We want a palm-sized toy tank for our online shop: tracked, with a car-like body and a camera that can rise to look over things, all driven from a phone over its own WiFi. It's for kids of eight and up, and for grown-ups with a desk. Plan on 100,000 a year. Ready to drive it should stay within 135 mm long, 110 wide and 115 high, and under 180 g. It needs at least 0.15 m/s, turning on the spot on short carpet, and a belly that clears a 5 mm door strip. The camera has to go up at least 20 mm within 3 seconds, with the picture never more than 15 degrees off level. 640 x 480 is plenty, but it must work under a dark sofa and from 10 m away indoors.

One 3.7 V lithium cell please, as that keeps air freight simple. It should run 0.6 hours on a charge at an average of 2.5 W on a level floor, and refill within 2.5 hours from the 5 V micro-USB lead we already pack. Toys like this come back because somebody turned a wheel by hand, held a track while it was driving, or pushed the camera down. None of that may break it. It also has to survive the parcel and a 1 m drop onto a hard floor, with nothing that sticks up snapping off, and pass the EU and US toy and radio rules. Only a screwdriver should get to the cell.

The factory has presses for plastics and rubber, its own toolroom, CNC milling and turning, stamping, zinc casting, painting and pad printing. Around it are the usual suppliers of headed and turned metal, wire forms, extrusions, sintered parts, foam and film, circuit assembly, motors, cells and camera modules.

**Design reasoning**

## What the brief asks of the drives

At 150 g the tank weighs 1.47 N. Turning on the spot is the hardest regular duty, because the wheels carry the track at its ends, 83 mm apart. With a grip of 0.7, the scrub moment is at most 0.7 × 1.47 × 41.5 = 43 mN m. Across 79.4 mm of track spacing that is 0.54 N a side. At 17.3 mm, the middle of the band, each drive wheel needs about 9 mN m.

The lift carries only the head, about 10 g: 0.1 N × 27 mm = 2.7 mN m at the arm's root. The hands that turn wheels and push the head down are the larger loads, and they decide the gearing.

## Choices that shape the tank

| Question | Options | Decision |
|---|---|---|
| Raising the camera 20 mm | Sliding column; single arm; two arms as a four-bar | Only about 20 mm lies between board and turret seat, so a one-stage column has no length left for guides. A single rigid arm, 42 mm from root to lens, tips the picture by about 30° for that rise. The four-bar stays near level. |
| Slowing the track motors 96:1 | Spur gears only; worm first | At 2.4:1 a mesh, five spur meshes give 80:1, so six are needed. A worm does it in three and holds at rest. |
| Abuse by hand | Current limit; slip clutch | A current limit does nothing when a hand turns a wheel against a worm. A clutch protects both ways. |
| Driving the band | Sprocket; smooth drum | A band whose stretch varies by 1% is 0.5 mm out of pitch over half a turn. A smooth drum does not care. |

## Packing the body

The cell lies on the floor at the front with the main board above it. Behind them stand three gearboxes side by side: the lift in the middle, 16 mm wide, and a track drive on each side with 2.1 mm between their walls. Motors lie lengthwise. The body splits about 21 mm above the floor into a chassis tub and a shell, joined by four screws from below.

## Track drive

An 11,000 rpm motor turns a worm on a 20-tooth wheel, then 10:20 and 10:24 spur pairs, all module 0.4. That gives 115 rpm, or 0.21 m/s.

| At one drive wheel | mN m |
|---|---|
| Needed to spin | 9 |
| Band slips, aged / new (estimate) | 20 / 35 |
| Clutch slips, greased / dry (estimate) | 28 / 50 |
| Motor stalls (estimate) | 70 |
| Teeth yield (estimate) | 110 |

The output gear is loose on its shaft. A spring holds it on six ramped dogs with 3.44 N/mm × 2.7 mm = 9.3 N at their crests.

The rubber band is moulded 3% short, which gives 1.7 N in each run. Its underside runs 0.7 mm inside the wheel's rim and flange, which should keep it on; spins on carpet must prove it, or the rims grow. The shaft steps down to 2 mm at the wheel: 3.4 N × 9.4 mm = 32 N mm, or 41 MPa, which is light for hardened steel. The 1 m drop loads this step harder: its bending has to be worked out, and the step thickened if it yields. A rib across the chassis, between the two gearboxes, takes side blows.

## Camera lift

A channel-shaped arm 27 mm long and a flat guide link of 29 mm carry the head. Over 70° of arm travel the lens rises 26 mm and ends 10° nose up. A worm and three spur meshes, 1,280:1, turn the arm at 45°/s, so a stroke takes 1.6 s.

A second clutch slips at about 17 mN m on the arm when greased, six times the head's load. At full height the arm's horizontal lever is 7.4 mm, so roughly 2.3 N above the pivot folds the head down, or 3.4 N if the clutch is dry. At the turret's rear edge the lever is far shorter, and what arm and pins bear there is still to be calculated. The turret's seat is the lower stop and the link's steel root pin the upper one. There is no position sensor: the firmware times the motor out and the clutch covers the rest.

## Power, radio and leads

0.6 h at 2.5 W is 1.5 Wh, or 0.41 Ah. A 0.45 Ah pouch, 42 × 20 × 6.5 mm, gives 0.67 h. A 0.3 A charger needs 1.5 h plus the final taper.

The slide switch connects either the toy or the charger, never both. Two LEDs beside the lens light the dark sofa. The antenna is a bought whip outside the body, clear of motors and cell, on a friction hinge and swivel that let a blow from the front fold it rearward. From behind it stops upright and from the side only the swivel can give, on a lever of 5 mm at most, so the knuckle needs a strength sum for the drop.

The camera's six wires are clipped to the head bracket, run between arm and link, and pass a guard wall that keeps them from the gears. A loop behind the board feeds the 10 mm a stroke takes.

## Materials and processes

At 100,000 a year every rigid plastic piece earns a mould.

| Pieces | Material | Process | What it asks of the shape |
|---|---|---|---|
| Shell, chassis, turret cap, arm, link, lift cases | white ABS | injection moulding | 1.4 mm body walls, drafted sides, slides for side openings |
| Wheels, drums, hub caps, pods, turret bowl and floor, drive cases, grille, vents, fairing panels | black or dark grey ABS | injection moulding | gate marks mostly out of sight |
| Lamps | tinted PC | injection moulding | flat backs |
| Worms | PA6, as their wheels are acetal | injection moulding | one straight bore |
| Gears, clutch parts, head bracket | acetal | injection moulding | rounded tooth roots |
| Tracks | rubber | pressed and cured as rings | parting at mid width |
| Drive shafts, idler axles | 23MnB4 steel | cold headed, knurled, hardened | diameters step down toward the wheel |
| Link pins | C10C steel | cut from wire, pointed, knurled | one plain diameter |
| Clutch springs | stainless 304 | coiled | |
| Cell shield, cell pad | PET, foam | die-cut | flat |
| Main board | FR4 | etched, soldered | five screw holes |

Bought: three motors, cell, camera, WiFi module, antenna, LEDs, switch, socket, plugs, gear and clutch pins, the cell's foam tape and 2 × 7 mm tapping screws.

## Assembly and service

1. Each track gearbox is filled from one side, closed, and its wheel pressed on against an anvil on the shaft's bare inner end.
2. The idler wheels are pressed on in the chassis. Drives, cell and board follow from above.
3. Lamps, antenna, lift and turret go into the shell, which is plugged in and screwed down.
4. Grille, pods and hub caps are glued, and the tracks stretched on last.

Four screws open the body, and five more free the board above the cell. The turret cap is taped, and peels off to bare the two screws that hold the turret.

## Check against the brief

| Target | Verdict |
|---|---|
| 135 × 110 × 115 mm | met: 121 × 97 × 99, antenna up |
| Under 180 g | about 150 g by estimate; to be weighed |
| 0.15 m/s | met: 0.21, and about 0.21 × 3.3 / 3.7 = 0.19 at the 3.3 V cut-off |
| Spin on carpet | 9 mN m needed, 20 available with an aged band; to be tested |
| Clear a 5 mm strip | met: belly 8.3 mm up |
| Rise 20 mm in 3 s, within 15° | met: 26 mm, 1.6 s, 10° at worst |
| 640 × 480 | met by the camera module |
| Dark sofa, 10 m range | to be tested |
| One 3.7 V cell, 0.6 h at 2.5 W | one cell: met; 0.67 h down to an empty cell, but the drives stop at 3.3 V, so run time is to be tested |
| Charge in 2.5 h | about 2 h expected; to be tested |
| Hand abuse, parcel, 1 m drop | to be tested, after the sums for shafts, arm and antenna |
| Toy and radio rules | to be tested |
| Cell behind screws | met |
| 100,000 a year | moulded, headed and die-cut pieces suit it; cavities and press hours aren't planned yet |

Weak spots that stay open:

- Both clutches slip later if their grease dries out.
- The band's grip falls with age.
- Folded to the side, the antenna passes only 0.6 mm above the track, and the tank is then about 130 mm wide in its box.
- The booster that keeps the radio alive when all motors start on a low cell is checked by sums only, and needs measuring on the first board.
- Nothing is sealed against water or carpet fluff; a long run on carpet will show whether the axles need shields.

design.py (build123d, millimetres) builds the pieces and their assembly, and ends with product, the parts list, where each made piece names the folder of its shop programs. Its other words: bodies: what moves as one, the first standing still; joins: how the copies of a body hold; joints: a tree, each at 0 in the pose drawn; holds_by: the pair that keeps a setting, or hand, or load; stops: copies that meet at the end of a range; loops: pins that close a linkage; couples: gears, screws, belts and cables; rolls: how it runs on the floor; cables: drawn only; order: each copy with the way it comes from, and how far; show: about six seconds of the product at work; along: threaded on before the wire is fixed; yearly: how many are made in a year; spec: the ratings, loads, sizes and flows of such a product; drives: what moves each axis; tools: tool points with their payload. Part 1 of 3:

FILE: design.py
"""WiFi camera mini tank: two rubber tracks, a camera turret on a four-bar lift, a folding antenna.

The nose points to -y and the tank's left side to +x. Wheels, gears, gearboxes and pods are built
about their own z, which lies across the tank.
"""

import functools
import math

from build123d import *


WALL = 1.4  # body shell and chassis
THIN = 1.2  # turret, gearboxes, pods
DRAFT, RIB_DRAFT, SHUT_OFF = 1.0, 0.7, 3.0
SLIP, PLAY = 0.2, 0.1  # running play at thrust faces, and in bores; these, the teeth and the clutches get silicone grease
LEAD = 0.3  # the lead-in of bores, seats and dowels
GLUE = 0.04  # the gap in a cemented seat
SCREW_D, SCREW_L, PILOT_D, CLEAR_D, BOSS_D = 2.0, 7.0, 1.65, 2.2, 4.0
COUNTERBORE_D, PILOT_DEPTH = 4.3, 6.3
PIN_D, PIN_L, LINK_PIN_L, CLUTCH_PIN_L = 1.5, 14.0, 10.0, 16.0
PIN_NOTCH, PIN_PRESS, PIN_RUN = PIN_D + 0.05, PIN_D - 0.012, PIN_D + PLAY  # the link pins' knurls bite into the press bores
DOWEL_D, DOWEL_L, DOWEL_PLAY = 1.4, 2.0, 0.15  # between the halves of a gearbox; the far one stands in a slot

# Body: centre-line profiles (y, z) above and below the seam
HALF_W, SEAM, BOTTOM = 30.0, 20.5, 7.6
NOSE, TAIL = -60.5, 58.5
ROOF = ((NOSE, SEAM), (-60, 25), (-58.2, 29.5), (-55.2, 33.5), (-49.5, 37.5), (-41.5, 40.2), (-30, 41.8), (-15, 42.5),
        (0, 42.3), (15, 41.2), (30, 39), (42, 36.3), (50.5, 33.3), (55.5, 29.5), (58, 25), (TAIL, SEAM))
BELLY = ((NOSE, SEAM), (-60.1, 17), (-58.9, 13.5), (-56, 10), (-50, 7.6), (-40, 7), (-20, 7), (20, 7), (38, 7),
         (48, 7.6), (54, 10), (57, 13.5), (58.2, 17), (TAIL, SEAM))
CROWN, BOW, EDGE_R, BODY_DRAFT = 0.15, 0.05, 5.5, 1.5  # crown and bow: the share of height and length lost at the sides
FLOOR = BOTTOM + WALL
TAIL_FLOOR = FLOOR + 0.9  # under the gearboxes' rear posts, where the belly rises
PILLARS = ((9, -47.5, 28.5), (-9, -47.5, 28.5), (8, 51.5, 24), (-8, 51.5, 24))  # body screws: x, y, joint height
BOSS_CORES = (7.5, 7.5, 6.3, 6.3, 7, 7.5)  # the shell's bosses are cored up to its wall
TAB_Y, CUP, CUP_PLAY = (-27, 24), 1.2, 0.25  # the depth of the cups that locate a screw boss; the rear pair are slots

# Horseshoe on the bonnet: half of its plan, its dome, and its flank as (inset, drop)
HORSESHOE = ((0, 12), (12, 8), (20.3, -2), (22.3, -14), (21.2, -26), (17.8, -37), (10.4, -45), (0, -47.6))
DOME_Y, DOME_Z, DOME_R = -24, 46.3, 95
FLANK = ((-3.5, 8.6), (-1.8, 5.4), (0, 2.9), (2, 1), (4.5, 0.15), (8, 0), (13, 0))
BLEND, BLEND_SINK = 1.0, 0.3  # the hollow in which the flank runs out into the bonnet

# Canopy, the body that turret and fairing share: half plans at two heights, and its top
CANOPY_Z = (44, 57)
CANOPY_LOW = ((0, 50), (8.5, 46.5), (14.2, 36.5), (18.5, 18.5), (20.6, -1), (18, -16.5), (11.4, -27), (0, -31.6))
CANOPY_HIGH = ((0, 44), (7.4, 41.2), (12.5, 32.5), (17, 17.5), (18.7, 0), (16, -12.5), (9.6, -20.2), (0, -23.3))
CANOPY_TOP = ((-36, 55.6), (-23.5, 58.2), (-12, 58.8), (0, 57.8), (10, 56), (21, 53.1), (31, 49.2), (41, 43.9), (58, 31))
CANOPY_R, CANOPY_BELLY, CAP_T = 75, 0.1, 1.0
HEEL, SEAT_TILT, SLOPE, HEAD_GAP = (8.5, 40.3), 5.6, 40, 0.15  # where the turret's seat meets the fairing's slope
ACCENT_T, FAIRING_INSET = 1.0, 0.7  # the black panels on the fairing's sides, and their outline (y, z)
ACCENT = (((9.2, 40.6), (21.9, 49.4)), ((21.9, 49.4), (34, 45.6), (46.5, 38.6)), ((46.5, 38.6), (46.5, 35.3)), ((46.5, 35.3), (27, 38.9), (9.2, 40.6)))
WELL_Y, WELL_D, WELL_FLOOR = -17, 24, 39.5
SLOT = (-25, 3, 19)  # front end, start of the wide part, rear end

# Inserts in nose and tail: outline (x, z) as lines and arcs, a point of the flat back, its yaw and pitch.
# Their backs stand behind the wall, so that the gates' marks lie free
HEADLAMP = ((((11.5, 23.8), (25, 23.8)), ((25, 23.8), (25.7, 26.6), (26.7, 29.2)), ((26.7, 29.2), (22, 29), (17.5, 28.4)),
             ((17.5, 28.4), (13.7, 26.9), (11.5, 24.3)), ((11.5, 24.3), (11.5, 23.8))), (19, -55.5, 26.4), 11, 22)
VENT = ((((11.2, 13.9), (23, 13.9)), ((23, 13.9), (22.6, 17.3)), ((22.6, 17.3), (11.7, 17.3)), ((11.7, 17.3), (11.2, 13.9))),
        (17, -55.9, 15.6), 6, -17)
GRILLE = ((((-6.3, 13.2), (6.3, 13.2)), ((6.3, 13.2), (8.4, 24.6)), ((8.4, 24.6), (-8.4, 24.6)), ((-8.4, 24.6), (-6.3, 13.2))),
          (0, -57.6, 19), 0, 0)
TAIL_LAMP = ((((12.5, 26), (24, 26)), ((24, 26), (23.5, 30)), ((23.5, 30), (13, 30.8)), ((13, 30.8), (12.5, 26))),
             (18, 52.1, 28), 171, 36)
MESH_ROWS, MESH_Z, MESH_PITCH, MESH_BAR, BEZEL = 7, 15.7, (3.0, 1.1), 0.4, 1.0  # the grille's staggered cells, and the groove round them
LAMP_LED = (18.5, -49.5, 26.4)

# Running gear; widths are distances from the tank's middle
AXLE_Y, AXLE_Z = 41.5, 18.0
SHAFT_D, JOURNAL_D, AXLE_D = 3.0, 2.5, 2.0  # axles step down toward the wheel, so that no knurl touches a bore that it passes
AXLE_END, BORE_FLOOR, KNURL_BITE, POINT = 38.0, 1.4, 0.02, 0.3  # the knurls are rolled 0.18 up; a wheel stops on its bore's floor
RIM_R, DRUM_R, BARREL_R, RIB_R, RIBS = 17.1, 15.2, 13.5, 16.3, 100
HUB_IN, DRUM_IN, FLANGE, DRUM_JOINT, SPOKE_BACK, RIM_IN, WHEEL_FACE = 30.3, 31.4, (34.2, 35.2), 37.5, 40.5, 44.2, 48.5
SPOKES, SPOKE_END, HUB_R, PEG_R, PEG_D = 6, 42.9, 5.4, 9.5, 2.0
SPOKE_DISH = ((3.5, SPOKE_BACK + 0.1), (14.2, SPOKE_END))  # their backs (r, z)
HUB_TOP, CAP_D, CAP_SEAT = 43.7, 6.4, 41.7
TRACK_X, TRACK_W, TREAD_W, LUG_W, TREADS = 39.7, 8.0, 7.0, 5.4, 80
# As moulded, in 60 Shore A. The smooth drums stretch it 3%, to 1.7 N in each run: it passes 0.035 N m new, and 0.02 if long and aged.
# Fitted, the band's underside runs at radius 16.4, 0.7 inside both flanges.
BAND, GRIP, TRACK_RUN = (15.7, 17.5), 0.7, 2 * AXLE_Y - 1.8
POD = ((17.6, 0), (15.5, 3), (8, 6.3), (-2, 8), (-11, 8.2), (-16.3, 5.8), (-18, 0))  # half outline, tail to nose
POD_Z, POD_H = 17.6, 6.8
POD_PEGS, POD_PEG_D, BEARING_D = (-10, 7), 3.4, 4.8
IDLER_RIB, IDLER_BOX, CROSS_RIB_Y = 15.0, 3.3, 44.2

# Gears, module 0.4, 20 degrees
MODULE, PRESSURE, BACKLASH, ROOT_R = 0.4, 20, 0.1, 0.13
SHIFT, SPREAD = 0.3, 0.1  # the pinions' profile shift, and what it adds to a centre distance
PINION, WHEEL, OUTPUT_WHEEL, LIFT_WHEEL, CLUTCH_WHEEL, SECTOR = 10, 20, 24, 32, 40, 50
FACE, PINION_FACE = 2.0, 3.5
WORM_D, LIFT_WORM_D = 3.2, 5.0  # lead angles 7.1 and 4.6 degrees: both hold at rest, and a clutch gives way to a hand
WORM_L, WORM_BORE, MOTOR_SHAFT = 5.4, 0.98, 1.0  # the shafts are knurled
# A straight-toothed wheel stands skew in the thread. Thinned, the track worm keeps 0.11 of backlash, and 0.06 when its wheel is pushed into it.
WORM_THINNING, LIFT_WORM_THINNING = 0.1, 0.02
WORM_REACH = MODULE * WHEEL / 2 + 0.05  # from a worm wheel's centre to its worm's pitch line
MOTOR_SETBACK = 4.4  # from the middle of the worm to the motor's face
DRIVE_MOTOR, LIFT_MOTOR = (10, 8, 15), (8, 6, 14.5)  # M20 and K20 cans: diameter, across flats, length


def beside(centre, teeth, angle):
    """The centre of a gear that meshes with a pinion."""
    reach = MODULE * (PINION + teeth) / 2 + SPREAD
    return centre[0] + reach * math.cos(math.radians(angle)), centre[1] + reach * math.sin(math.radians(angle))


# Track gearbox, about its output shaft and its joint face: worm 20:1, 2:1, and 2.4:1 into the slip clutch
DRIVE_SPLIT, DRIVE_INNER, DRIVE_OUTER = 16.4, 5.1, 8.8
DRIVE_ANGLES = (204, 180)
DRIVE_SECOND = beside((0, 0), OUTPUT_WHEEL, DRIVE_ANGLES[0])
DRIVE_FIRST = beside(DRIVE_SECOND, WHEEL, DRIVE_ANGLES[1])
DRIVE_WORM = (DRIVE_FIRST[0], DRIVE_FIRST[1] + WORM_REACH + WORM_D / 2)
DRIVE_BOX = (-33.1, 6.9, 8.8)  # front, rear, half height
DRIVE_EARS, EAR_T = (-36.2, 9.6), 1.4
DRIVE_SCREWS, DRIVE_DOWELS = ((-25.2, -4.3), (-6.3, 5.2)), ((-30.9, -6.6), (-18.9, -6.6))
SECOND_Z, PIN_BOSS_D, SHOULDER = 2.6, 4.3, (7.6, 11.9)  # the shoulder, diameter and height, lies behind the chassis's wall
OUTPUT_Z = (-6.1, -3.7, -2.9, 4.3, 7.0, 8.2, 10.0)  # the shaft's end, its collar, spring, gear, the hub's flange, its boss, its end
SHAFT_COLLAR_D, HUB_FLANGE_D, HUB_BOSS_D = 4.6, 8.0, 4.6
# 9.3 N on the dogs' crests: they slip at 0.028 N m greased and 0.05 dry. The motor stalls at 0.07, and the teeth yield at 0.11.
DRIVE_DOGS, DRIVE_SPRING = (1.9, 3.6, 30), (4.4, 0.6, 6, 9.5)  # dogs: radii, ramp; spring: diameter, wire, coils, free length

# Camera lift (y, z), closed
ARM_ROOT, ARM_TOP, LINK_ROOT, LINK_TOP = (16, 41.5), (-11, 43.5), (7, 37.4), (-22, 38.5)  # raised, the head is 10 degrees nose up
LIFT_RANGE, ARM_W, CHEEK_IN, EYE_R = 70, 5.0, 3.8, 2.0
ARM_L, LINK_L = math.dist(ARM_ROOT, ARM_TOP), math.dist(LINK_ROOT, LINK_TOP)
ARM_RISE = math.degrees(math.atan2(ARM_TOP[1] - ARM_ROOT[1], ARM_ROOT[0] - ARM_TOP[0]))
LINK_RISE = math.degrees(math.atan2(LINK_TOP[1] - LINK_ROOT[1], LINK_ROOT[0] - LINK_TOP[0]))
ARM_BACK, ARM_FRONT, FORK_L = 3.0, 2.3, 12.0  # the arm's depth each side of its pins; the link's fork
KEY_PIN, KEY_L = 6.0, 10.0  # from the root to the pin through the sector's tail, and to the tail's end

# Lift gearbox: worm 20:1, 3.2:1, 4:1 through the slip clutch, 5:1 at the sector
LIFT_ANGLES = (-60, -5, -90)
CLUTCH = beside(ARM_ROOT, SECTOR, LIFT_ANGLES[0])
LIFT_SECOND = beside(CLUTCH, CLUTCH_WHEEL, LIFT_ANGLES[1])
LIFT_FIRST = beside(LIFT_SECOND, LIFT_WHEEL, LIFT_ANGLES[2])
LIFT_WORM = (LIFT_FIRST[0], LIFT_FIRST[1] - WORM_REACH - LIFT_WORM_D / 2)
LIFT_IN, SHELF, CASE_TOP = 6.8, 34.3, 37.9
LIFT_BOX = (11.7, 40.8, 10.5, 38.7)  # front, rear, bottom, top
LIFT_EARS = ((-32, SHELF), (44.5, 30))
LIFT_SCREWS, LIFT_DOWELS = ((15.4, 22.2), (37.4, 17.4)), ((-22, 33.1), (38.4, 22.8))
SECTOR_FACE, LIFT_GEAR_X = (-3.6, -1.6), -2.5
LIFT_PINION_FACE = 4.2  # it spans the clutch gear's ride over the dogs
CLUTCH_Z = (-4.2, -1.0, 0, 1.8, 5.2, 6.2)  # pinion, flange, gear, spring, collar, end
CLUTCH_FLANGE_D, SLEEVE_D, DOGS, DOG_H = 6.0, 3.4, 6, 0.4
LIFT_DOGS, LIFT_SPRING = (1.0, 2.9, 45), (6.4, 0.4, 2, 4.8)  # 0.93 N on the crests: they slip at 0.017 N m on the arm greased, and 0.025 dry
GUARD = (5.1, 6.1, 33.0, 35.0)  # the wall between gears and camera lead: its front, its rear, its knee, its top

# Turret
LENS_Z, LENS_HOLE, LED_X, LED_Y, LED_D, VISOR = 50.8, 7.4, 8.7, -20.4, 3.0, (13, 4.4)
CAMERA_Y, CAMERA_BOARD = -18.5, (12, 10, 1.0)
BRACKET_SCREWS, BRACKET_PLATE, BRACKET_TOP = (-11.3, -4.7), 47.1, 54.1
BRACKET_WEB, FLOOR_SCREWS, FLOOR_BOSS, FLOOR_FLATS = 2.4, ((12, -4), (-12, -4)), 45.2, 37.6  # the flats leave room for the gate's mark
CAMERA_WIRE, LEAD_X, CLIP_Y, CLIP_Z = 0.6, 2.4, -15.4, (40.9, 42.6)  # six wires, three by two, in a clip on the bracket's left
CAP_EDGE = 0.7  # the round of the cap's upper edge
CAP_PEGS = ((10.5, -11), (-10.5, -11), (0, 11))

# Antenna
ANTENNA, ANTENNA_SEAT, KNUCKLE, ANTENNA_D, WHIP_L, ANTENNA_LEAN = (-23.4, 41.3), 33.3, 41.0, 7.4, 57.5, 5.0
SWIVEL, TONGUE = -4.8, 3.4  # the knuckle turns on its base so far under its pin
STEM_D, STEM_SLIT, STEM_FLATS, BARB, SOCKET_L = 5.4, 3.4, 4.2, 0.4, 4.0  # two legs, which close by 0.35 each

# Electrics
CELL, CELL_Y, TAPE_T, BAY = (42, 20, 6.5), -27.5, 1.0, 44.0  # with its protection board, at the left end
SHIELD_T, CELL_PAD = 0.5, (30, 10, 4.0)  # the plugs' tails end 1.7 above the shield; the cell swells 0.7, into the pad
BOARD, BOARD_Y, BOARD_Z, CORNER_R = (54, 37, 1.6), -19.5, 20.5, 2.0
BOARD_HOLES = [*((x, y) for x in (-24.2, 24.2) for y in (-15.5, 15.5)), (-8, 15.7)]  # the fifth screw takes the push of the charging plug
PANEL, PANEL_Y, PANEL_Z = (27, 10), -9.5, BOARD_Z - 6.5  # the recess for switch and charge socket
SWITCH_X, USB_X, CHARGE_LED_X, KNOB_L = 6.5, -6.0, 0.1, 7.0
SWITCH_TABS = (8.2, 1.5)  # the span and the holes of the switch's frame
RADIO, RADIO_AT, RADIO_PLUG = (18, 19.2, 3.2), (-14.5, -2.5), (-6, -7.1)  # on the board; its U.FL socket from its middle
PLUG_H, PLUG_PITCH, CELL_PLUG_H, CELL_PITCH = 6.0, 1.25, 8.0, 2.0
MOTOR_PLUGS, LAMP_PLUGS = ((16.4, 15.5), (-16.4, 15.5), (9.5, 15.5)), ((16.4, -15.5), (-16.4, -15.5))
CAMERA_PLUG, CELL_PLUG = (0, 15.5), (3.4, -15.2)


def post(at, d, length, way=(0, 0, 1), draft=RIB_DRAFT):
    """A boss or a cored hole of diameter d where it starts, which narrows by its draft."""
    plane, tip = Plane(origin=at, z_dir=way), d / 2 - length * math.tan(math.radians(draft))
    return Solid.make_cone(d / 2, tip, length, plane) if draft else Solid.make_cylinder(d / 2, length, plane)


def block(xs, ys, zs, draft=0.0):
    """A rib or pocket that has its sizes at zs[0] and narrows by its draft toward zs[1]."""
    (x0, x1), (y0, y1), less = sorted(xs), sorted(ys), abs(zs[1] - zs[0]) * math.tan(math.radians(draft))
    if not draft:
        return Solid.make_box(x1 - x0, y1 - y0, abs(zs[1] - zs[0]), Plane((x0, y0, min(zs))))
    ends = [Wire.make_polygon([(x0 + e, y0 + e, z), (x1 - e, y0 + e, z), (x1 - e, y1 - e, z), (x0 + e, y1 - e, z)]) for e, z in zip((0, less), zs)]
    return Solid.make_loft(ends, ruled=True)


def figure(edges):
    """A face from lines (two points) and arcs (three points)."""
    return Face(Wire([Edge.make_line(*e) if len(e) == 2 else Edge.make_three_point_arc(*e) for e in edges]))


def polygon(points):
    return Face(Wire.make_polygon(points))


def lathe(points):
    """A solid of revolution about z from its section (r, z)."""
    return Solid.revolve(Plane.XZ * polygon(points), 360, Axis.Z)


def bore(at, d, length, way=(0, 0, 1), both_ends=False):
    """A plain hole with a lead-in where it starts."""
    r = d / 2
    far = [(r, length - LEAD), (r + LEAD, length)] if both_ends else [(r, length)]
    return Plane(origin=at, z_dir=way) * lathe([(0, 0), (r + LEAD, 0), (r, LEAD), *far, (0, length)])


def pilot(at, depth, way=(0, 0, 1)):
    """The cored hole of a screw boss, countersunk."""
    return post(at, PILOT_D, depth, way) + post(at, CLEAR_D, 0.5, way, 35)


def oblong(rows, play):
    """A slot from its section (r, z), with that much play each way along x."""
    end = lambda r, s: [((s * play, -s * r), (s * (play + r), 0), (s * play, s * r)), ((s * play, s * r), (-s * play, s * r))]
    return Solid.make_loft([Pos(0, 0, z) * figure(end(r, 1) + end(r, -1)).outer_wire() for r, z in rows], ruled=True)


def cup(at, way=(0, 0, 1), play=0.0):
    """A socket that locates the end of a screw boss; it opens that way from its floor. With play along the tank it is a slot."""
    r = BOSS_D / 2 + 0.05
    rows = [(r, 0), (r + 0.02, CUP - 0.5), (r + 0.02 + LEAD, CUP)]
    return Plane(origin=at, x_dir=(0, 1, 0), z_dir=way) * (oblong(rows, play) if play else lathe([(0, 0), *rows, (0, CUP)]))


def across(face, x0, x1):
    """A side view (y, z) extruded across the tank."""
    return Solid.extrude(Plane.YZ.offset(x0) * face, (x1 - x0, 0, 0))


def polar(r, angle, centre=(0, 0)):
    return centre[0] + r * math.cos(math.radians(angle)), centre[1] + r * math.sin(math.radians(angle))


def egg(half, count=32):
    """Points and outward normals round a symmetric plan that is given by its +x half."""
    line = Edge.make_spline([*half, *((-x, y) for x, y in half[-2:0:-1])], periodic=True)
    return [(line @ (k / count), Vector(0, 0, 1).cross(line % (k / count))) for k in range(count)]


def ring(points):
    return Wire([Edge.make_spline(points, periodic=True, parameters=list(range(len(points) + 1)))])


def closed(points):
    """A spline through the points, closed by a straight line."""
    return Wire([Edge.make_spline(points, parameters=list(range(len(points)))), Edge.make_line(points[-1], points[0])])


def height(profile, y):
    """Of a centre-line profile."""
    return Edge.make_spline(profile).intersect(Axis((y, 0, 0), (0, 1, 0)))[0].Y


@functools.cache
def hull(profile, inset=0.0):
    """The body above (ROOF) or below (BELLY) the seam, or the room so far inside it. It runs on past the seam."""
    way, lean = (1 if profile is ROOF else -1), math.tan(math.radians(BODY_DRAFT))
    line = Edge.make_spline(profile, [(lean, way, 0), (lean, -way, 0)], scale=False)
    spots = [(line @ (k / 48), line % (k / 48)) for k in range(49)]
    spots = [(spots[0][0] - spots[0][1] * 3, spots[0][1]), *spots, (spots[-1][0] + spots[-1][1] * 3, spots[-1][1])]
    flat = HALF_W - EDGE_R
    rows = [(flat * k / 10, 0) for k in range(10)] + [(flat, math.radians(a)) for a in (0, 20, 40, 60, 82)]
    sections = []
    for side, (start, turn) in [(-1, r) for r in rows[:0:-1]] + [(1, r) for r in rows]:
        out = ((start + EDGE_R * math.sin(turn)) / HALF_W) ** 2
        x, depth, points = start + (EDGE_R - inset) * math.sin(turn), EDGE_R - (EDGE_R - inset) * math.cos(turn), []
        for p, t in spots:
            y = p.X * (1 - BOW * out) + way * t.Y * depth
            z = SEAM + (p.Y - SEAM) * (1 - CROWN * out * (way > 0)) - way * t.X * depth
            points.append((side * x * (1 - way * (z - SEAM) * lean / HALF_W), y, z))
        sections.append(closed(points))
    return Solid.make_loft(sections)


def blended(x, y, z):
    """A point of the horseshoe, lifted into the hollow at its foot. That hollow runs out just under the bonnet."""
    out, on_edge = (x / HALF_W) ** 2, max(abs(x) - HALF_W + EDGE_R, 0)
    bonnet = SEAM + (height(ROOF, y / (1 - BOW * out)) - SEAM) * (1 - CROWN * out) - on_edge**2 / EDGE_R - BLEND_SINK
    return x, y, bonnet + BLEND * math.log(1 + math.exp((z - bonnet) / BLEND))


@functools.cache
def horseshoe(inset=0.0):
    plan, flank, rings = egg(HORSESHOE), Edge.make_spline(FLANK), []
    for k in range(15):
        step, drop, _ = flank @ (k / 14) + (flank % (k / 14)).cross(Vector(0, 0, -inset))
        spots = [p - n * step for p, n in plan]
        rings.append([(p.X, p.Y, DOME_Z - (p.X**2 + (p.Y - DOME_Y) ** 2) / (2 * DOME_R) - drop) for p in spots])
    rings = rings if inset else [[blended(*p) for p in r] for r in rings]
    # the two ends are flat: one lies inside the hull, the other under the turret
    flatten = lambda points, z, share: [(x, y, h + (z - h) * share) for x, y, h in points]
    base, rings = ring(flatten(rings[0], 31, 1)), [ring(flatten(r, DOME_Z - inset, max(k / 4 - 2.5, 0) ** 2)) for k, r in enumerate(rings)]
    return Solid(Shell([Face(base), Shell.make_loft([base, rings[0]], ruled=True).face(), Shell.make_loft(rings).face(), Face(rings[-1])]))


def canopy_plan(z, inset):
    """The canopy's outline at height z, so far inside its leaning wall."""
    points = []
    for (low, out), (high, _) in zip(egg(CANOPY_LOW, 40), egg(CANOPY_HIGH, 40)):
        lean = (high - low) / (CANOPY_Z[1] - CANOPY_Z[0])
        points.append(low + lean * (z - CANOPY_Z[0]) - out * inset * math.hypot(1, lean.dot(out)) + Vector(0, 0, z))
    return points


@functools.cache
def canopy(inset=0.0):
    """The leaning, slightly bellied walls that turret and fairing share."""
    belly = lambda z: CANOPY_BELLY * math.cos(math.pi * (z - LENS_Z) / 18)
    return Solid.make_loft([ring(canopy_plan(z, inset - belly(z))) for z in range(28, 65, 2)])


def crown(x):
    return CANOPY_R - math.sqrt(CANOPY_R**2 - x * x)


@functools.cache
def under_top(depth=0.0):
    """All that lies so deep under the canopy's crowned top."""
    line, sections = Edge.make_spline(CANOPY_TOP), []
    spots = [(line @ (k / 24), line % (k / 24)) for k in range(25)]
    for x in range(-27, 28, 3):
        points = [(x, p.X + t.Y * depth, p.Y - t.X * depth - crown(x)) for p, t in spots]
        base = [points[-1], (x, points[-1][1], 15), (x, points[0][1], 15), points[0]]
        sections.append(Wire([Edge.make_spline(points, parameters=list(range(25))), *(Edge.make_line(a, b) for a, b in zip(base, base[1:]))]))
    return Solid.make_loft(sections)


def over_seat(gap=0.0):
    """All that lies above the turret's seat and ahead of the fairing's slope, by that gap."""
    half = (180 - SEAT_TILT - SLOPE) / 2
    heel = polar(gap / math.sin(math.radians(half)), SLOPE + half, HEEL)
    front, rear = polar(60, 180 - SEAT_TILT, heel), polar(50, SLOPE, heel)
    return across(polygon([heel, rear, (rear[0], 80), (front[0], 80), front]), -40, 40)


def seat_z(y):
    return HEEL[1] + (HEEL[0] - y) * math.tan(math.radians(SEAT_TILT))


@functools.cache
def shell_skin(inset=0.0):
    """Hull, horseshoe and fairing, less the turret's seat and the well."""
    recess = Solid.make_loft([ring([(p.X, p.Y, z) for p in canopy_plan(43.5, -gap - inset)]) for z, gap in ((36, 0.3), (62, 1.4))], ruled=True)
    with BuildPart() as skin:
        add(canopy(FAIRING_INSET + inset) & under_top(0.3 + inset))
        split(bisect_by=Plane.XZ.offset(-HEEL[0] - 0.8 - inset), keep=Keep.BOTTOM)
        add([hull(ROOF, inset), horseshoe(inset)])
        add(recess & over_seat(-inset), mode=Mode.SUBTRACT)
        add(post((0, WELL_Y, WELL_FLOOR - inset), WELL_D - 1 + 2 * inset, 10, draft=-6), mode=Mode.SUBTRACT)
    return skin.part


@functools.cache
def chassis_skin(inset=0.0):
    """The belly with its flat floor, less the recess for switch and socket."""
    xs, ys = (-PANEL[0] / 2 - inset, PANEL[0] / 2 + inset), (PANEL_Y - PANEL[1] / 2 - inset, PANEL_Y + PANEL[1] / 2 + inset)
    with BuildPart() as skin:
        add(hull(BELLY, inset))
        split(bisect_by=Plane.XY.offset(BOTTOM + inset))
        add(block(xs, ys, (PANEL_Z + inset, 5), -3), mode=Mode.SUBTRACT)
    return skin.part


def back_plane(insert):
    """The flat back of a lamp, vent or grille; its normal points out of the body."""
    _, origin, yaw, pitch = insert
    yaw, pitch = math.radians(yaw), math.radians(pitch)
    return Plane(origin=origin, z_dir=(math.sin(yaw) * math.cos(pitch), -math.cos(yaw) * math.cos(pitch), math.sin(pitch)))


def window(insert, play=0.0, behind=0.0):
    """An insert's outline, run along the tank from outside to its back."""
    outline, plane = figure(insert[0]), back_plane(insert)
    if insert is not HEADLAMP:
        outline = outline.fillet_2d(0.6, outline.vertices())
    if play:
        outline = Face(outline.outer_wire().offset_2d(play, Kind.INTERSECTION))
    end = math.copysign(1, plane.origin.Y)
    prism = Solid.extrude(Plane.XZ.offset(-70 * end) * outline, (0, -30 * end, 0))
    return prism.split(plane.offset(-behind), Keep.TOP)


def both(shape):
    return [shape, shape.mirror(Plane.YZ)]


def insert_stops(insert, xs, zs):
    """Ribs that an insert is pushed against."""
    y, end = insert[1][1], math.copysign(1, insert[1][1])
    return [block((x - THIN / 2, x + THIN / 2), (y - 3 * end, y + 3 * end), zs, -RIB_DRAFT) - window(insert, GLUE) for x in xs]


def make_shell():
    inside, wide, (led_x, led_y, led_z) = shell_skin(WALL / 2), LIFT_IN + THIN + SLIP, LAMP_LED
    ribs = [*insert_stops(HEADLAMP, (14.5, 22.5), (24.6, 38)), *insert_stops(TAIL_LAMP, (18,), (27, 36))]
    ribs.append(block((led_x - 3.6, led_x + 3.6), (led_y - 2.1, led_y - 1), (led_z - 1.5, 38), -RIB_DRAFT))
    with BuildPart() as shell:
        add(shell_skin())
        add(shell_skin(WALL), mode=Mode.SUBTRACT)
        split(bisect_by=Plane.XY.offset(SEAM))
        # windows for the lamps and the grille
        add([*both(window(HEADLAMP, GLUE, 3)), *both(window(TAIL_LAMP, GLUE, 3)), window(GRILLE, GLUE, 3)], mode=Mode.SUBTRACT)
        # lamp ribs, screw bosses and the antenna's pad
        bosses = [(x, y, z) for x, y, z in PILLARS] + [(0, y, z + EAR_T) for y, z in LIFT_EARS]
        inner = [side for rib in ribs for side in both(rib)] + [post(at, BOSS_D, 16, draft=-RIB_DRAFT) for at in bosses]
        inner.append(post((*ANTENNA, ANTENNA_SEAT - WALL), ANTENNA_D + 3.4, 6, draft=-1) + post((*ANTENNA, ANTENNA_SEAT - SOCKET_L), STEM_D + 2.5, SOCKET_L, draft=-1))
        add([piece & inside for piece in inner])
        add([pilot(at, depth) for at, depth in zip(bosses, BOSS_CORES)], mode=Mode.SUBTRACT)
        notch = post((led_x, led_y, led_z), LED_D + 2 * GLUE, 4, (0, -1, 0), 0) + block((led_x - LED_D / 2 - GLUE, led_x + LED_D / 2 + GLUE), (led_y - 4, led_y), (led_z - 3, led_z))
        add(both(notch), mode=Mode.SUBTRACT)
        # the antenna's seat and its socket, whose flats keep the stem from turning, and the slot for the lift
        socket = post((0, 0, ANTENNA_SEAT - SOCKET_L), STEM_D + PLAY, 5, draft=0) & block((-4, 4), ((STEM_FLATS + PLAY) / 2, -(STEM_FLATS + PLAY) / 2), (28, 36))
        add([antenna_seat(), Pos(*ANTENNA) * socket], mode=Mode.SUBTRACT)
        add([block((-LIFT_IN, LIFT_IN), (SLOT[0], SLOT[1] + 1), (36, 52)), block((-wide, wide), SLOT[1:], (36, 52))], mode=Mode.SUBTRACT)
    return shell.part


def antenna_seat():
    """With the lead-in of the socket under it."""
    flats = STEM_FLATS / 2 + BARB
    lead_in = post((0, 0, 0), STEM_D + 2 * BARB + 0.2, 1, (0, 0, -1), 30) & block((-5, 5), (-flats, flats), (0, -1), 30)
    return Pos(*ANTENNA, ANTENNA_SEAT) * (post((0, 0, 0), ANTENNA_D + 0.6, 6, draft=-3) + lead_in)


def counterbores(more=0.0):
    return [post((x, y, z - WALL + more), COUNTERBORE_D + 2 * more, z - 5, (0, 0, -1), -RIB_DRAFT) for x, y, z in PILLARS]


def chassis_side_holes():
    """The idler's bearings, the holes for the pod's pegs and the seat for the gearbox's bearing, on the left."""
    r, start = BEARING_D / 2 + 0.05, HALF_W - 2.5
    seat = figure([((-r, 0), (0, -r), (r, 0)), ((r, 0), (r + 0.1, 4)), ((r + 0.1, 4), (-r - 0.1, 4)), ((-r - 0.1, 4), (-r, 0))])
    holes = [post((start, y, POD_Z), POD_PEG_D + 3 * GLUE, 20, (1, 0, 0), 0) for y in POD_PEGS]
    return [post((IDLER_RIB - 0.5, -AXLE_Y, AXLE_Z), JOURNAL_D + PLAY, 33, (1, 0, 0), 0), *holes, across(Pos(AXLE_Y, AXLE_Z) * seat, start, start + 20)]


def make_chassis():
    inside = chassis_skin(WALL / 2)
    posts = [(x, BOARD_Y + y, BOARD_Z) for x, y in BOARD_HOLES]
    posts += [(side * DRIVE_SPLIT, AXLE_Y + y, AXLE_Z - EAR_T / 2) for side in (1, -1) for y in DRIVE_EARS]
    ribs = [*insert_stops(VENT, (13.5, 20.5), (16.6, 7)), *insert_stops(GRILLE, (4,), (SEAM - 0.5, 7))]
    # the idler's two bearings are the ends of a box, whose sides take a pull on the wheel to the wall and to the board's post
    ribs += [block(xs, (-AXLE_Y - IDLER_BOX + 0.5, -AXLE_Y + IDLER_BOX - 0.5), (SEAM, 7), -RIB_DRAFT) for xs in ((IDLER_RIB, IDLER_RIB + 1.6), (27.6, 31))]
    ribs += [block((IDLER_RIB, 31), (-AXLE_Y + side * IDLER_BOX, -AXLE_Y + side * (IDLER_BOX - THIN)), (SEAM, 7), -RIB_DRAFT) for side in (1, -1)]
    ribs.append(block((BOARD_HOLES[2][0] - 1.2, BOARD_HOLES[2][0] + 1.2), (IDLER_BOX - AXLE_Y - 0.5, BOARD_Y + BOARD_HOLES[2][1] - 1.5), (SEAM, 7), -RIB_DRAFT))
    # a rib ties each gearbox's rear post to pillar and wall
    ribs.append(block((PILLARS[2][0], 31), (AXLE_Y + DRIVE_EARS[1] - 0.5, AXLE_Y + DRIVE_EARS[1] + 0.5), (AXLE_Z - 1.5, 7), -RIB_DRAFT))
    # the cell's bay: ribs at its ends, the idlers' boxes ahead of it and the wall of the recess behind it
    ribs.append(block((BAY / 2, BAY / 2 + 1), (CELL_Y - 6.5, CELL_Y + 2), (FLOOR + 5, 7), -RIB_DRAFT))
    # a blow on a rear wheel goes through its gearbox into this rib
    reach = DRIVE_SPLIT - DRIVE_INNER - THIN - 0.25
    cross_rib = block((-reach, reach), (CROSS_RIB_Y - THIN / 2, CROSS_RIB_Y + THIN / 2), (SEAM, 7), -RIB_DRAFT)
    fence = BOARD[0] / 2 + SLIP
    floor_under = lambda x, y: PANEL_Z if abs(x) < PANEL[0] / 2 else TAIL_FLOOR if y > AXLE_Y else FLOOR
    with BuildPart() as chassis:
        add(chassis_skin())
        add(chassis_skin(WALL), mode=Mode.SUBTRACT)
        split(bisect_by=Plane.XY.offset(SEAM), keep=Keep.BOTTOM)
        add([*both(window(VENT, GLUE, 3)), window(GRILLE, GLUE, 3)], mode=Mode.SUBTRACT)
        inner = [side for rib in ribs for side in both(rib)] + [post(at, BOSS_D, 12, (0, 0, -1), -RIB_DRAFT) for at in posts]
        inner += [post((x, y, SEAM), COUNTERBORE_D + 2.8, 14, (0, 0, -1), -RIB_DRAFT) for x, y, _ in PILLARS]
        inner += [cross_rib, *(side for y in TAB_Y for side in both(block((fence, 31), (y - 0.6, y + 0.6), (SEAM, 7), -RIB_DRAFT)))]
        add([piece & inside for piece in inner])
        # pillars and tabs rise past the seam: the pillars' cups locate the shell, the tabs its walls and the board
        add([post((x, y, SEAM), COUNTERBORE_D + 2.3, z + CUP - SEAM) for x, y, z in PILLARS])
        add([side for y in TAB_Y for side in both(block((fence, 28.4), (y - 0.6, y + 0.6), (SEAM, SEAM + 2), 3))])
        add([*counterbores(), *(cup(at, play=CUP_PLAY * (at[1] > 0)) for at in PILLARS)], mode=Mode.SUBTRACT)
        add([post((x, y, z), CLEAR_D + 2 * CUP_PLAY * (y > 0), 2, (0, 0, -1), 0) for x, y, z in PILLARS], mode=Mode.SUBTRACT)
        add([pilot((x, y, z), z - 0.5 - floor_under(x, y), (0, 0, -1)) for x, y, z in posts], mode=Mode.SUBTRACT)
        add([side for hole in chassis_side_holes() for side in both(hole)], mode=Mode.SUBTRACT)
        # openings for the charge lamp, the switch and the socket
        add(post((CHARGE_LED_X, PANEL_Y, PANEL_Z - 1), 1.8, 4, draft=0), mode=Mode.SUBTRACT)
        for x, w, d in ((SWITCH_X, 5, 3), (USB_X, 8.6, 3.8)):
            add(block((x - w / 2, x + w / 2), (PANEL_Y - d / 2, PANEL_Y + d / 2), (PANEL_Z - 1, PANEL_Z + 3)), mode=Mode.SUBTRACT)
    return chassis.part


def make_left_headlamp():
    with BuildPart() as lamp:
        add(window(HEADLAMP) & hull(ROOF))
    return lamp.part


def make_right_headlamp():
    return mirror(make_left_headlamp(), Plane.YZ)


def make_left_tail_lamp():
    with BuildPart() as lamp:
        add(window(TAIL_LAMP) & hull(ROOF))
    return lamp.part


def make_right_tail_lamp():
    return mirror(make_left_tail_lamp(), Plane.YZ)


def make_left_vent():
    (x, _, z), slats = VENT[1], (-0.9, 0, 0.9)
    with BuildPart() as vent:
        add(window(VENT) & hull(BELLY))
        add([block((x - 4.6, x + 4.8), (-65, -50), (z + k - 0.25, z + k + 0.25)) - hull(BELLY, 0.2) for k in slats], mode=Mode.SUBTRACT)
    return vent.part


def make_right_vent():
    return mirror(make_left_vent(), Plane.YZ)


def make_grille():
    (low, bottom), (high, top) = GRILLE[0][1]
    half_width = lambda z: low + (high - low) * (z - bottom) / (top - bottom) - BEZEL - 2 * MESH_BAR - 0.2
    halves, cells = ((ROOF, Keep.TOP), (BELLY, Keep.BOTTOM)), []
    for row in range(MESH_ROWS):
        z = MESH_Z + row * MESH_PITCH[1]
        for x in ((k + row % 2 / 2) * MESH_PITCH[0] for k in range(-3, 3)):
            xs = max(x - (MESH_PITCH[0] - MESH_BAR) / 2, -half_width(z)), min(x + (MESH_PITCH[0] - MESH_BAR) / 2, half_width(z))
            if xs[1] - xs[0] > 0.7:
                cells.append(block(xs, (-65, -50), (z - (MESH_PITCH[1] - MESH_BAR) / 2, z + (MESH_PITCH[1] - MESH_BAR) / 2)))
    outer = Face(figure(GRILLE[0]).outer_wire().offset_2d(-BEZEL - 1).offset_2d(1))
    groove = Solid.extrude(Plane.XZ.offset(65) * (outer - Face(outer.outer_wire().offset_2d(-MESH_BAR))).face(), (0, 15, 0))
    with BuildPart() as grille:
        for profile, keep in halves:
            relief = Compound([groove, *cells]) - hull(profile, 0.3)
            add(((window(GRILLE) & hull(profile)) - relief).split(Plane.XY.offset(SEAM), keep))
    return grille.part


def make_left_fairing_panel():
    with BuildPart() as accent:
        add(across(figure(ACCENT), 0, 30) & canopy(FAIRING_INSET - GLUE - ACCENT_T))
        add(canopy(FAIRING_INSET - GLUE), mode=Mode.SUBTRACT)
    return accent.part


def make_right_fairing_panel():
    return mirror(make_left_fairing_panel(), Plane.YZ)


def pod_skin(inset, start):
    half = [(v, u) for u, v in POD]
    edge = [(0.0, -1.0), (POD_H - 1.4, 0), (POD_H - 0.7, 0.25), (POD_H - 0.2, 0.7), (POD_H, 1.4)]  # height, inset
    rows = [(start, -1.0 + inset), (POD_H - inset, inset)] if inset else edge
    rings = [ring([((p - n * step).Y, (p - n * step).X, z) for p, n in egg(half, 48)]) for z, step in rows]
    return Solid.make_loft(rings, ruled=True)


def make_side_pod():
    with BuildPart() as pod:
        add(pod_skin(0, 0))
        add(pod_skin(THIN, -0.1), mode=Mode.SUBTRACT)
        with Locations([(y, 0, -2) for y in POD_PEGS]):  # hollow pegs
            add(post((0, 0, 0), POD_PEG_D, POD_H + 1, draft=-RIB_DRAFT))
            add(post((0, 0, 0), PILOT_D - 0.1, POD_H + 2 - THIN), mode=Mode.SUBTRACT)
    return pod.part


def spoke(root, waist, tip):
    """A flared spoke along x, by its half widths at hub, waist and rim."""
    side = [(3, root), (7.5, waist), (BARREL_R + 0.5, tip)]
    other = [(x, -y) for x, y in side[::-1]]
    return figure([side, (side[-1], other[0]), other, (other[-1], side[0])])


def make_wheel():
    face = WHEEL_FACE
    rim = [((DRUM_R, DRUM_JOINT), (DRUM_R + 0.1, RIM_IN)), ((DRUM_R + 0.1, RIM_IN), (RIM_R, RIM_IN)), ((RIM_R, RIM_IN), (RIM_R - 0.05, face - 1.3)),
           ((RIM_R - 0.05, face - 1.3), (RIM_R - 0.45, face - 0.37), (RIM_R - 1.35, face)), ((RIM_R - 1.35, face), (15, face)),
           ((15, face), (14.7, face - 0.3)), ((14.7, face - 0.3), (14.6, face - 1.6)), ((14.6, face - 1.6), (BARREL_R + 0.1, face - 2.3)),
           ((BARREL_R + 0.1, face - 2.3), (BARREL_R, SPOKE_END)), ((BARREL_R, SPOKE_END), (BARREL_R + 0.08, DRUM_JOINT)),
           ((BARREL_R + 0.08, DRUM_JOINT), (DRUM_R, DRUM_JOINT))]
    top = [(14.2, SPOKE_END + 1.8), (7, SPOKE_BACK + 1.9), (3.5, SPOKE_BACK + 1.6)]
    dish = lambda rise: lathe([(r, z + rise) for r, z in (*SPOKE_DISH, *top)])
    blade, ridge = (Solid.extrude(Pos(0, 0, SPOKE_BACK) * spoke(*w), (0, 0, 5)) & dish(h) for w, h in (((1.9, 1.5, 3.4), 0), ((0.8, 0.5, 1.3), 0.55)))
    with BuildPart() as wheel:
        revolve(Plane.XZ * figure(rim), Axis.Z)
        add(lathe([(0, HUB_IN), (2.1, HUB_IN), (2.25, SPOKE_BACK), (HUB_R, SPOKE_BACK), (HUB_R, SPOKE_BACK + 1.4), (4, HUB_TOP), (0, HUB_TOP)]))
        with PolarLocations(0, SPOKES):
            add(blade + ridge)
        with PolarLocations(0, SPOKES):
            add([post((12.2, y, SPOKE_END + 0.8), 0.8, 2, draft=0) for y in (-1.65, 1.65)], mode=Mode.SUBTRACT)
        with PolarLocations(PEG_R, SPOKES // 2):
            add(post((0, 0, SPOKE_BACK + 1.8), PEG_D + 0.1, 6.8, (0, 0, -1)))
        add([post((0, 0, CAP_SEAT), CAP_D, 3, draft=0), bore((0, 0, HUB_IN), AXLE_D - KNURL_BITE, AXLE_END - HUB_IN)], mode=Mode.SUBTRACT)
        add(post((0, 0, AXLE_END + BORE_FLOOR), AXLE_D + 0.3, 4, draft=-DRAFT), mode=Mode.SUBTRACT)
    return wheel.part


def make_wheel_drum():
    web = DRUM_IN + THIN
    with BuildPart() as drum:
        with BuildSketch(Plane.XY.offset(DRUM_IN)):
            Polygon(*[polar(RIB_R - 0.5 * (k % 3 == 2), 360 / RIBS * (k // 3 + (0, 0.3, 0.65)[k % 3])) for k in range(3 * RIBS)], align=None)
        extrude(amount=FLANGE[0] - DRUM_IN)
        add(lathe([(0, FLANGE[0]), (RIM_R, FLANGE[0]), (RIM_R, FLANGE[1]), (DRUM_R + 0.04, FLANGE[1]), (DRUM_R, DRUM_JOINT), (0, DRUM_JOINT)]))
        add(post((0, 0, web), 2 * BARREL_R + 0.4, 6, draft=-1), mode=Mode.SUBTRACT)
        with PolarLocations(PEG_R, SPOKES // 2):  # sockets for the wheel's pegs
            add(post((0, 0, web), BOSS_D + 0.4, 6))
            add(post((0, 0, web + 0.5), PEG_D + SLIP, 6, draft=-RIB_DRAFT), mode=Mode.SUBTRACT)
        add(post((0, 0, DRUM_IN), 4.4, 2, draft=0), mode=Mode.SUBTRACT)
    return drum.part


def make_hub_cap():
    r, top = CAP_D / 2 - GLUE, HUB_TOP + 0.3
    section = [((2.2, CAP_SEAT), (r - 0.3, CAP_SEAT)), ((r - 0.3, CAP_SEAT), (r, CAP_SEAT + 0.3)), ((r, CAP_SEAT + 0.3), (r, HUB_TOP)), ((r, HUB_TOP), (r - 0.4, top)),
               ((r - 0.4, top), (1.45, top + 0.37), (0, top + 0.5)), ((0, top + 0.5), (0, top - 0.8)), ((0, top - 0.8), (2.2, top - 0.8)), ((2.2, top - 0.8), (2.2, CAP_SEAT))]
    with BuildPart() as cap:
        revolve(Plane.XZ * figure(section), Axis.Z)
    return cap.part


def on_track(step, r):
    """A point at radius r, so many tread pitches round the track's loop."""
    run, bend = TRACK_RUN, math.pi * BAND[0]
    s = step % TREADS * 2 * (run + bend) / TREADS
    half, s = (1, s) if s < run + bend else (-1, s - run - bend)
    x, y = (s - run / 2, r) if s < run else polar(r, 90 - math.degrees((s - run) / BAND[0]), (run / 2, 0))
    return half * x, half * y

def make_track():
    """At its free length, so its lugs stand into the drums by what they stretch it."""
    treads = [on_track(k + f, r) for k in range(TREADS) for f, r in ((0, BAND[1] + 0.1), (0.8, AXLE_Z), (0.95, AXLE_Z))]
    lug = lambda k: polygon([on_track(k + f, r) for f, r in ((-0.33, BAND[0] + 0.2), (0.33, BAND[0] + 0.2), (0.15, DRUM_R - GRIP), (-0.15, DRUM_R - GRIP))])
    with BuildPart() as track:
        with BuildSketch():
            SlotCenterToCenter(TRACK_RUN, 2 * BAND[1])
        extrude(amount=TRACK_W / 2, both=True)
        extrude(polygon(treads), TREAD_W / 2, both=True)
        with BuildSketch():
            SlotCenterToCenter(TRACK_RUN, 2 * BAND[0])
        extrude(amount=TRACK_W, both=True, mode=Mode.SUBTRACT)
        add([Solid.extrude(Pos(0, 0, -LUG_W / 2) * lug(k), (0, 0, LUG_W)) for k in range(TREADS)])
    return track.part


def top_z(x, y):
    """The height of the canopy's top."""
    return height(CANOPY_TOP, y) - crown(x)


def face_holes():
    """The openings for lens and LEDs, which a slide forms."""
    r = LED_D / 2 + GLUE
    led = Pos(LED_X, LED_Y, LENS_Z) * Rot(90, 0, 0) * lathe([(0, 0.8), (r, 0.8), (r, 3.2), (r + 1, 7.2), (r + 1, 25), (0, 25)])
    return [post((0, LED_Y - 1.4, LENS_Z), LENS_HOLE, 24, (0, -1, 0), 0), *both(led)]


def visor(depth):
    """The shallow oval round lens and LEDs."""
    return Solid.extrude(Plane.XZ.offset(17) * Pos(0, LENS_Z) * Face(Wire([Edge.make_ellipse(*VISOR)])), (0, -28, 0)) - canopy(depth)


def deck_counterbores():
    return [post((0, y, BRACKET_TOP + THIN), COUNTERBORE_D, 6, draft=-1) for y in BRACKET_SCREWS]


def make_turret_bowl():
    deck = CAP_T + GLUE
    with BuildPart() as bowl:
        add(canopy() & under_top(deck))
        add(canopy(THIN) & under_top(deck + THIN), mode=Mode.SUBTRACT)
        add(over_seat(HEAD_GAP), mode=Mode.INTERSECT)
        add(visor(0.2), mode=Mode.SUBTRACT)
        bosses = [post((x, y, FLOOR_BOSS), BOSS_D, 14, draft=-RIB_DRAFT) for x, y in FLOOR_SCREWS]
        bosses += [post((0, y, BRACKET_TOP - CUP), COUNTERBORE_D + 2, 7, draft=-1) for y in BRACKET_SCREWS]
        add([boss & under_top(deck + THIN / 2) for boss in bosses])
        add([pilot((x, y, FLOOR_BOSS), PILOT_DEPTH + 1.7) for x, y in FLOOR_SCREWS] + [cup((0, y, BRACKET_TOP), (0, 0, -1)) for y in BRACKET_SCREWS], mode=Mode.SUBTRACT)
        add(deck_counterbores() + [post((0, y, BRACKET_TOP), CLEAR_D, 2, draft=0) for y in BRACKET_SCREWS], mode=Mode.SUBTRACT)
        add([post((x, y, 51), PEG_D + 2 * GLUE, 9, draft=0) for x, y in CAP_PEGS] + face_holes(), mode=Mode.SUBTRACT)
    return bowl.part


def make_turret_cap():
    with BuildPart() as cap:
        add(canopy(0.1) & under_top())
        fillet(cap.faces().sort_by(Axis.Z)[-1].edges(), CAP_EDGE)
        add(under_top(CAP_T), mode=Mode.SUBTRACT)
        add(over_seat(HEAD_GAP), mode=Mode.INTERSECT)
        add([post((x, y, top_z(x, y) - CAP_T / 2), PEG_D, 2.8, (0, 0, -1), 0) for x, y in CAP_PEGS])
    return cap.part


def floor_counterbores():
    return [post((x, y, FLOOR_BOSS - THIN), COUNTERBORE_D, 6, (0, 0, -1), -1) for x, y in FLOOR_SCREWS]


def make_turret_floor():
    w, _, t = CAMERA_BOARD
    with BuildPart() as floor:
        add(canopy(THIN + 0.15) & under_top(CAP_T + THIN + 0.2))
        add(over_seat(HEAD_GAP + THIN), mode=Mode.SUBTRACT)
        add([post((x, y, FLOOR_BOSS), COUNTERBORE_D + 2, 5, (0, 0, -1), -1) for x, y in FLOOR_SCREWS])
        add(both(block((w / 2 - 1, w / 2 + 1.2), (CAMERA_Y - 1.1, CAMERA_Y + t + 1.1), (LENS_Z - 2.2, 42), -RIB_DRAFT)))
        add(over_seat(HEAD_GAP) & block((-FLOOR_FLATS / 2, FLOOR_FLATS / 2), (-60, 60), (30, 70)), mode=Mode.INTERSECT)
        add(block((-w / 2 - 0.05, w / 2 + 0.05), (CAMERA_Y - 0.05, CAMERA_Y + t + 0.05), (LENS_Z - CAMERA_BOARD[1] / 2, 52)), mode=Mode.SUBTRACT)
        add(floor_counterbores() + [post((x, y, 43), CLEAR_D, 3, draft=0) for x, y in FLOOR_SCREWS], mode=Mode.SUBTRACT)
        add(block((-ARM_W - 0.4, ARM_W + 0.4), (CAMERA_Y + t + 1.3, 16.5), (38, 50)), mode=Mode.SUBTRACT)  # the arm lies in here
        add(block((-BRACKET_WEB / 2 - 0.3, BRACKET_WEB / 2 + 0.3), (LINK_TOP[0] + 1, 0), (38, 50)), mode=Mode.SUBTRACT)
    return floor.part


def make_head_bracket():
    """Hangs the turret on arm and link. The camera's lead is pushed sideways into the clip on its web, which keeps all pull off the solder joints."""
    (ay, az), (ly, lz), half = ARM_TOP, LINK_TOP, CHEEK_IN - SLIP
    plate, front = BRACKET_PLATE, seat_z(CAMERA_Y + 3) - 0.1
    under_camera = LENS_Z - CAMERA_BOARD[1] / 2 - 0.5
    web = [(ly - 1.5, lz), (ly + 1, lz - 1), (ly + 2.7, lz + 0.6), (ay - 2, lz + 0.6), (ay + 1.6, az - 0.8), (ay + 2.6, plate + 0.5), (ay - 2.5, plate + 0.5),
           (ay - 5, under_camera), (CAMERA_Y, under_camera), (ly + 1.5, front), (ly - 1.5, front)]
    with BuildPart() as bracket:
        add([across(polygon(web), -BRACKET_WEB / 2, BRACKET_WEB / 2), block((-3, 3), (ay - 0.9, ay + 0.9), (az + 1, plate + 0.5))])
        eye = [(0, -half), (EYE_R - LEAD, -half), (EYE_R, LEAD - half), (EYE_R + 0.03, 0), (EYE_R, half - LEAD), (EYE_R - LEAD, half), (0, half)]
        add([Plane.YZ * Pos(*at) * lathe(eye) for at in (ARM_TOP, LINK_TOP)])
        add([block((0, half), (CLIP_Y + side * CAMERA_WIRE, CLIP_Y + side * (CAMERA_WIRE + 1)), CLIP_Z) for side in (1, -1)])
        apron = polygon([(ly - EYE_R + 0.1, lz), (ly - 0.7, lz), (ly - 0.7, front - 1.1), (ly + 3.5, front - 1.1), (ly + 3.5, front), (ly - EYE_R + 0.1, front)])
        add(across(apron, -3, 3))
        add(block((-3, 3), (BRACKET_SCREWS[0] - 2.5, BRACKET_SCREWS[1] + 2.5), (plate, plate + 1.1)))
        add(block((-0.6, 0.6), BRACKET_SCREWS, (plate, BRACKET_TOP - CUP - 0.3)))
        add([post((0, y, plate), BOSS_D, BRACKET_TOP - plate, draft=0) for y in BRACKET_SCREWS])
        add([post((0, y, BRACKET_TOP), PILOT_D, PILOT_DEPTH, (0, 0, -1)) for y in BRACKET_SCREWS], mode=Mode.SUBTRACT)
        add([bore((-half, y, z), PIN_RUN, 2 * half, (1, 0, 0), True) for y, z in (ARM_TOP, LINK_TOP)], mode=Mode.SUBTRACT)
    return bracket.part


ARM_PINS = ((0, PIN_RUN), (-KEY_PIN, PIN_PRESS), (-ARM_L, PIN_PRESS))  # along the arm, bore
LINK_PINS = ((0, PIN_RUN), (-LINK_L, PIN_PRESS))


def cheek_bores(pins, side):
    """The pin holes in one cheek of arm or link, led in from outside."""
    return [bore((side * ARM_W, y, 0), d, ARM_W - CHEEK_IN + 0.5, (-side, 0, 0)) + post((side * ARM_W, y, 0), d + 2 * LEAD, 10, (side, 0, 0), 0) for y, d in pins]


def arm_channel():
    return block((-CHEEK_IN - 0.05, CHEEK_IN + 0.05), (-ARM_L - 4, 4), (-3, ARM_BACK - THIN), 0.6)


def make_lift_arm():
    """A channel about its root, pointing to -y."""
    r, tip = ARM_FRONT, -ARM_L
    side = [((0, -r), (r, 0), (0, r)), ((0, r), (-1.5, ARM_BACK)), ((-1.5, ARM_BACK), (tip + 4, ARM_BACK)), ((tip + 4, ARM_BACK), (tip, r)),
            ((tip, r), (tip - r, 0), (tip, -r)), ((tip, -r), (0, -r))]
    with BuildPart() as arm:
        add(across(figure(side), -ARM_W, ARM_W))
        add(arm_channel(), mode=Mode.SUBTRACT)
        add([block((-CHEEK_IN, CHEEK_IN), ys, (1, 4)) for ys in ((tip - 4, tip + 5), (-2.5, 4))], mode=Mode.SUBTRACT)
        add(cheek_bores(ARM_PINS, 1) + cheek_bores(ARM_PINS, -1), mode=Mode.SUBTRACT)
    return arm.part


def make_guide_link():
    """A flat link about its root, with ears at the top and a fork below, which the camera's plug passes."""
    tip = -LINK_L
    with BuildPart() as link:
        add(block((-ARM_W, ARM_W), (tip, 0), (-1.2, 1.4)))
        add([post((-ARM_W, y, 0), 2 * EYE_R, 2 * ARM_W, (1, 0, 0), 0) for y in (0, tip)])
        add(block((-CHEEK_IN, CHEEK_IN), (tip, 0), (0.1, 3)), mode=Mode.SUBTRACT)
        add([block((-CHEEK_IN, CHEEK_IN), ys, (-3, 3)) for ys in ((tip - 3, tip + 3.2), (-FORK_L, 3))], mode=Mode.SUBTRACT)
        add(cheek_bores(LINK_PINS, 1) + cheek_bores(LINK_PINS, -1), mode=Mode.SUBTRACT)
    return link.part


def teeth(count, which=None):
    """Involute teeth with rounded roots, as lines and arcs; the first is centred on +x."""
    shift, alpha = SHIFT * (count == PINION), math.radians(PRESSURE)
    pitch = MODULE * count / 2
    base, root, tip = pitch * math.cos(alpha), pitch - MODULE * (1.25 - shift), pitch + MODULE * (1 + shift) - 0.05 * (count == PINION)
    involute = lambda a: math.tan(a) - a
    half = lambda r: math.degrees((math.pi / 2 + 2 * shift * math.tan(alpha)) / count - BACKLASH / (4 * pitch) + involute(alpha) - involute(math.acos(base / max(r, base))))
    neck, sag = root + ROOT_R, 1 - math.sqrt(0.5)
    foot, edges, ends = max(base, neck), [], []
    flank = [(root + ROOT_R * up, half(neck) + math.degrees(ROOT_R * out / root)) for up, out in ((0, 1), (sag, sag), (1, 0))]
    flank += [(r, half(r)) for r in (foot, (foot + tip) / 2, tip)]
    for k in which or range(count):
        flanks = [[polar(r, 360 * k / count + side * angle) for r, angle in flank] for side in (-1, 1)]
        edges += [(ends[-1], flanks[0][0])] if ends else []
        edges += [part for f in flanks for part in (f[:3], f[3:])] + [f[2:4] for f in flanks if foot > neck] + [(flanks[0][-1], flanks[1][-1])]
        ends += [flanks[0][0], flanks[1][0]]
    return (edges, ends[0], ends[-1]) if which else figure([*edges, (ends[-1], ends[0])])


def toothed(count, z0, z1):
    return Solid.extrude(Pos(0, 0, z0) * teeth(count), (0, 0, z1 - z0))


def compound_gear(count, pinion_face):
    with BuildPart() as gear:
        add([toothed(count, -FACE / 2, FACE / 2), toothed(PINION, FACE / 2, FACE / 2 + pinion_face)])
        add(bore((0, 0, -FACE / 2), PIN_RUN, FACE + pinion_face, both_ends=True), mode=Mode.SUBTRACT)
    return gear.part


def make_compound_gear():
    return compound_gear(WHEEL, PINION_FACE)


def make_lift_gear():
    return compound_gear(LIFT_WHEEL, LIFT_PINION_FACE)


def dogs(size, more=0.0):
    """Radial ridges with ramps for flanks, which ride out of their grooves under too much torque; with `more`, those grooves."""
    inner, outer, ramp = size
    half = lambda z: 0.15 + (DOG_H + more - z) / math.tan(math.radians(ramp))
    ridge = polygon([(side * half(z), z) for side, z in ((-1, -more), (1, -more), (1, DOG_H + more), (-1, DOG_H + more))])
    return [Rot(0, 0, 360 * k / DOGS) * across(ridge, inner - 3 * more, outer + 3 * more) for k in range(DOGS)]


def drive_dogs(more=0.0):
    return [Pos(0, 0, OUTPUT_Z[4]) * Rot(180, 0, 0) * dog for dog in dogs(DRIVE_DOGS, more)]


def make_output_gear():
    """Free on the drive shaft; the spring holds its grooves on the hub's dogs."""
    start, end = OUTPUT_Z[3:5]
    with BuildPart() as gear:
        add(toothed(OUTPUT_WHEEL, start, end))
        add([bore((0, 0, start), SHAFT_D + PLAY, end - start), *drive_dogs(0.03)], mode=Mode.SUBTRACT)
        add(post((0, 0, end), 2 * DRIVE_DOGS[0] + 0.2, DOG_H + 0.1, (0, 0, -1), 0), mode=Mode.SUBTRACT)
    return gear.part


def make_clutch_hub():
    """Pressed on the drive shaft's knurl until its lead-in seats on the step."""
    face, back, end = OUTPUT_Z[4:]
    with BuildPart() as hub:
        add([post((0, 0, face), HUB_FLANGE_D, back - face, draft=0), post((0, 0, back), HUB_BOSS_D, end - back, draft=0), *drive_dogs()])
        add(bore((0, 0, face), JOURNAL_D - KNURL_BITE, end - face), mode=Mode.SUBTRACT)
    return hub.part


def worm_bore(length):
    """With its lead-in at the motor's end."""
    return post((0, 0, -WORM_L / 2), WORM_BORE, length, draft=0) + post((0, 0, -WORM_L / 2), WORM_BORE + 0.35, 0.3, draft=30)


def threaded(pitch_d, thinning):
    """A worm with one right-hand start. In the middle of its length a groove faces +x."""
    lead, outer, root = math.pi * MODULE, pitch_d / 2 + MODULE, pitch_d / 2 - 1.25 * MODULE
    gap = lambda r: lead / 4 + thinning / 2 + (r - pitch_d / 2) * math.tan(math.radians(PRESSURE))
    section = Plane.XZ * polygon([(root, -gap(root)), (outer + 0.1, -gap(outer + 0.1)), (outer + 0.1, gap(outer + 0.1)), (root, gap(root))])
    turn = Solid.sweep(section, Edge.make_helix(lead, lead, pitch_d / 2), is_frenet=True)
    with BuildPart() as worm:
        Cylinder(outer, WORM_L, rotation=(0, 0, 45))
        for k in range(-3, 3):
            add(Pos(0, 0, k * lead) * turn, mode=Mode.SUBTRACT)
        add(worm_bore(WORM_L), mode=Mode.SUBTRACT)
    return worm.part


def make_worm():
    return threaded(WORM_D, WORM_THINNING)


def make_lift_worm():
    return threaded(LIFT_WORM_D, LIFT_WORM_THINNING)


SECTOR_TEETH = range(-1, 12)  # counted from the tooth that meshes when the turret is closed


SECTOR_TAIL = 180 - ARM_RISE - LIFT_ANGLES[0]
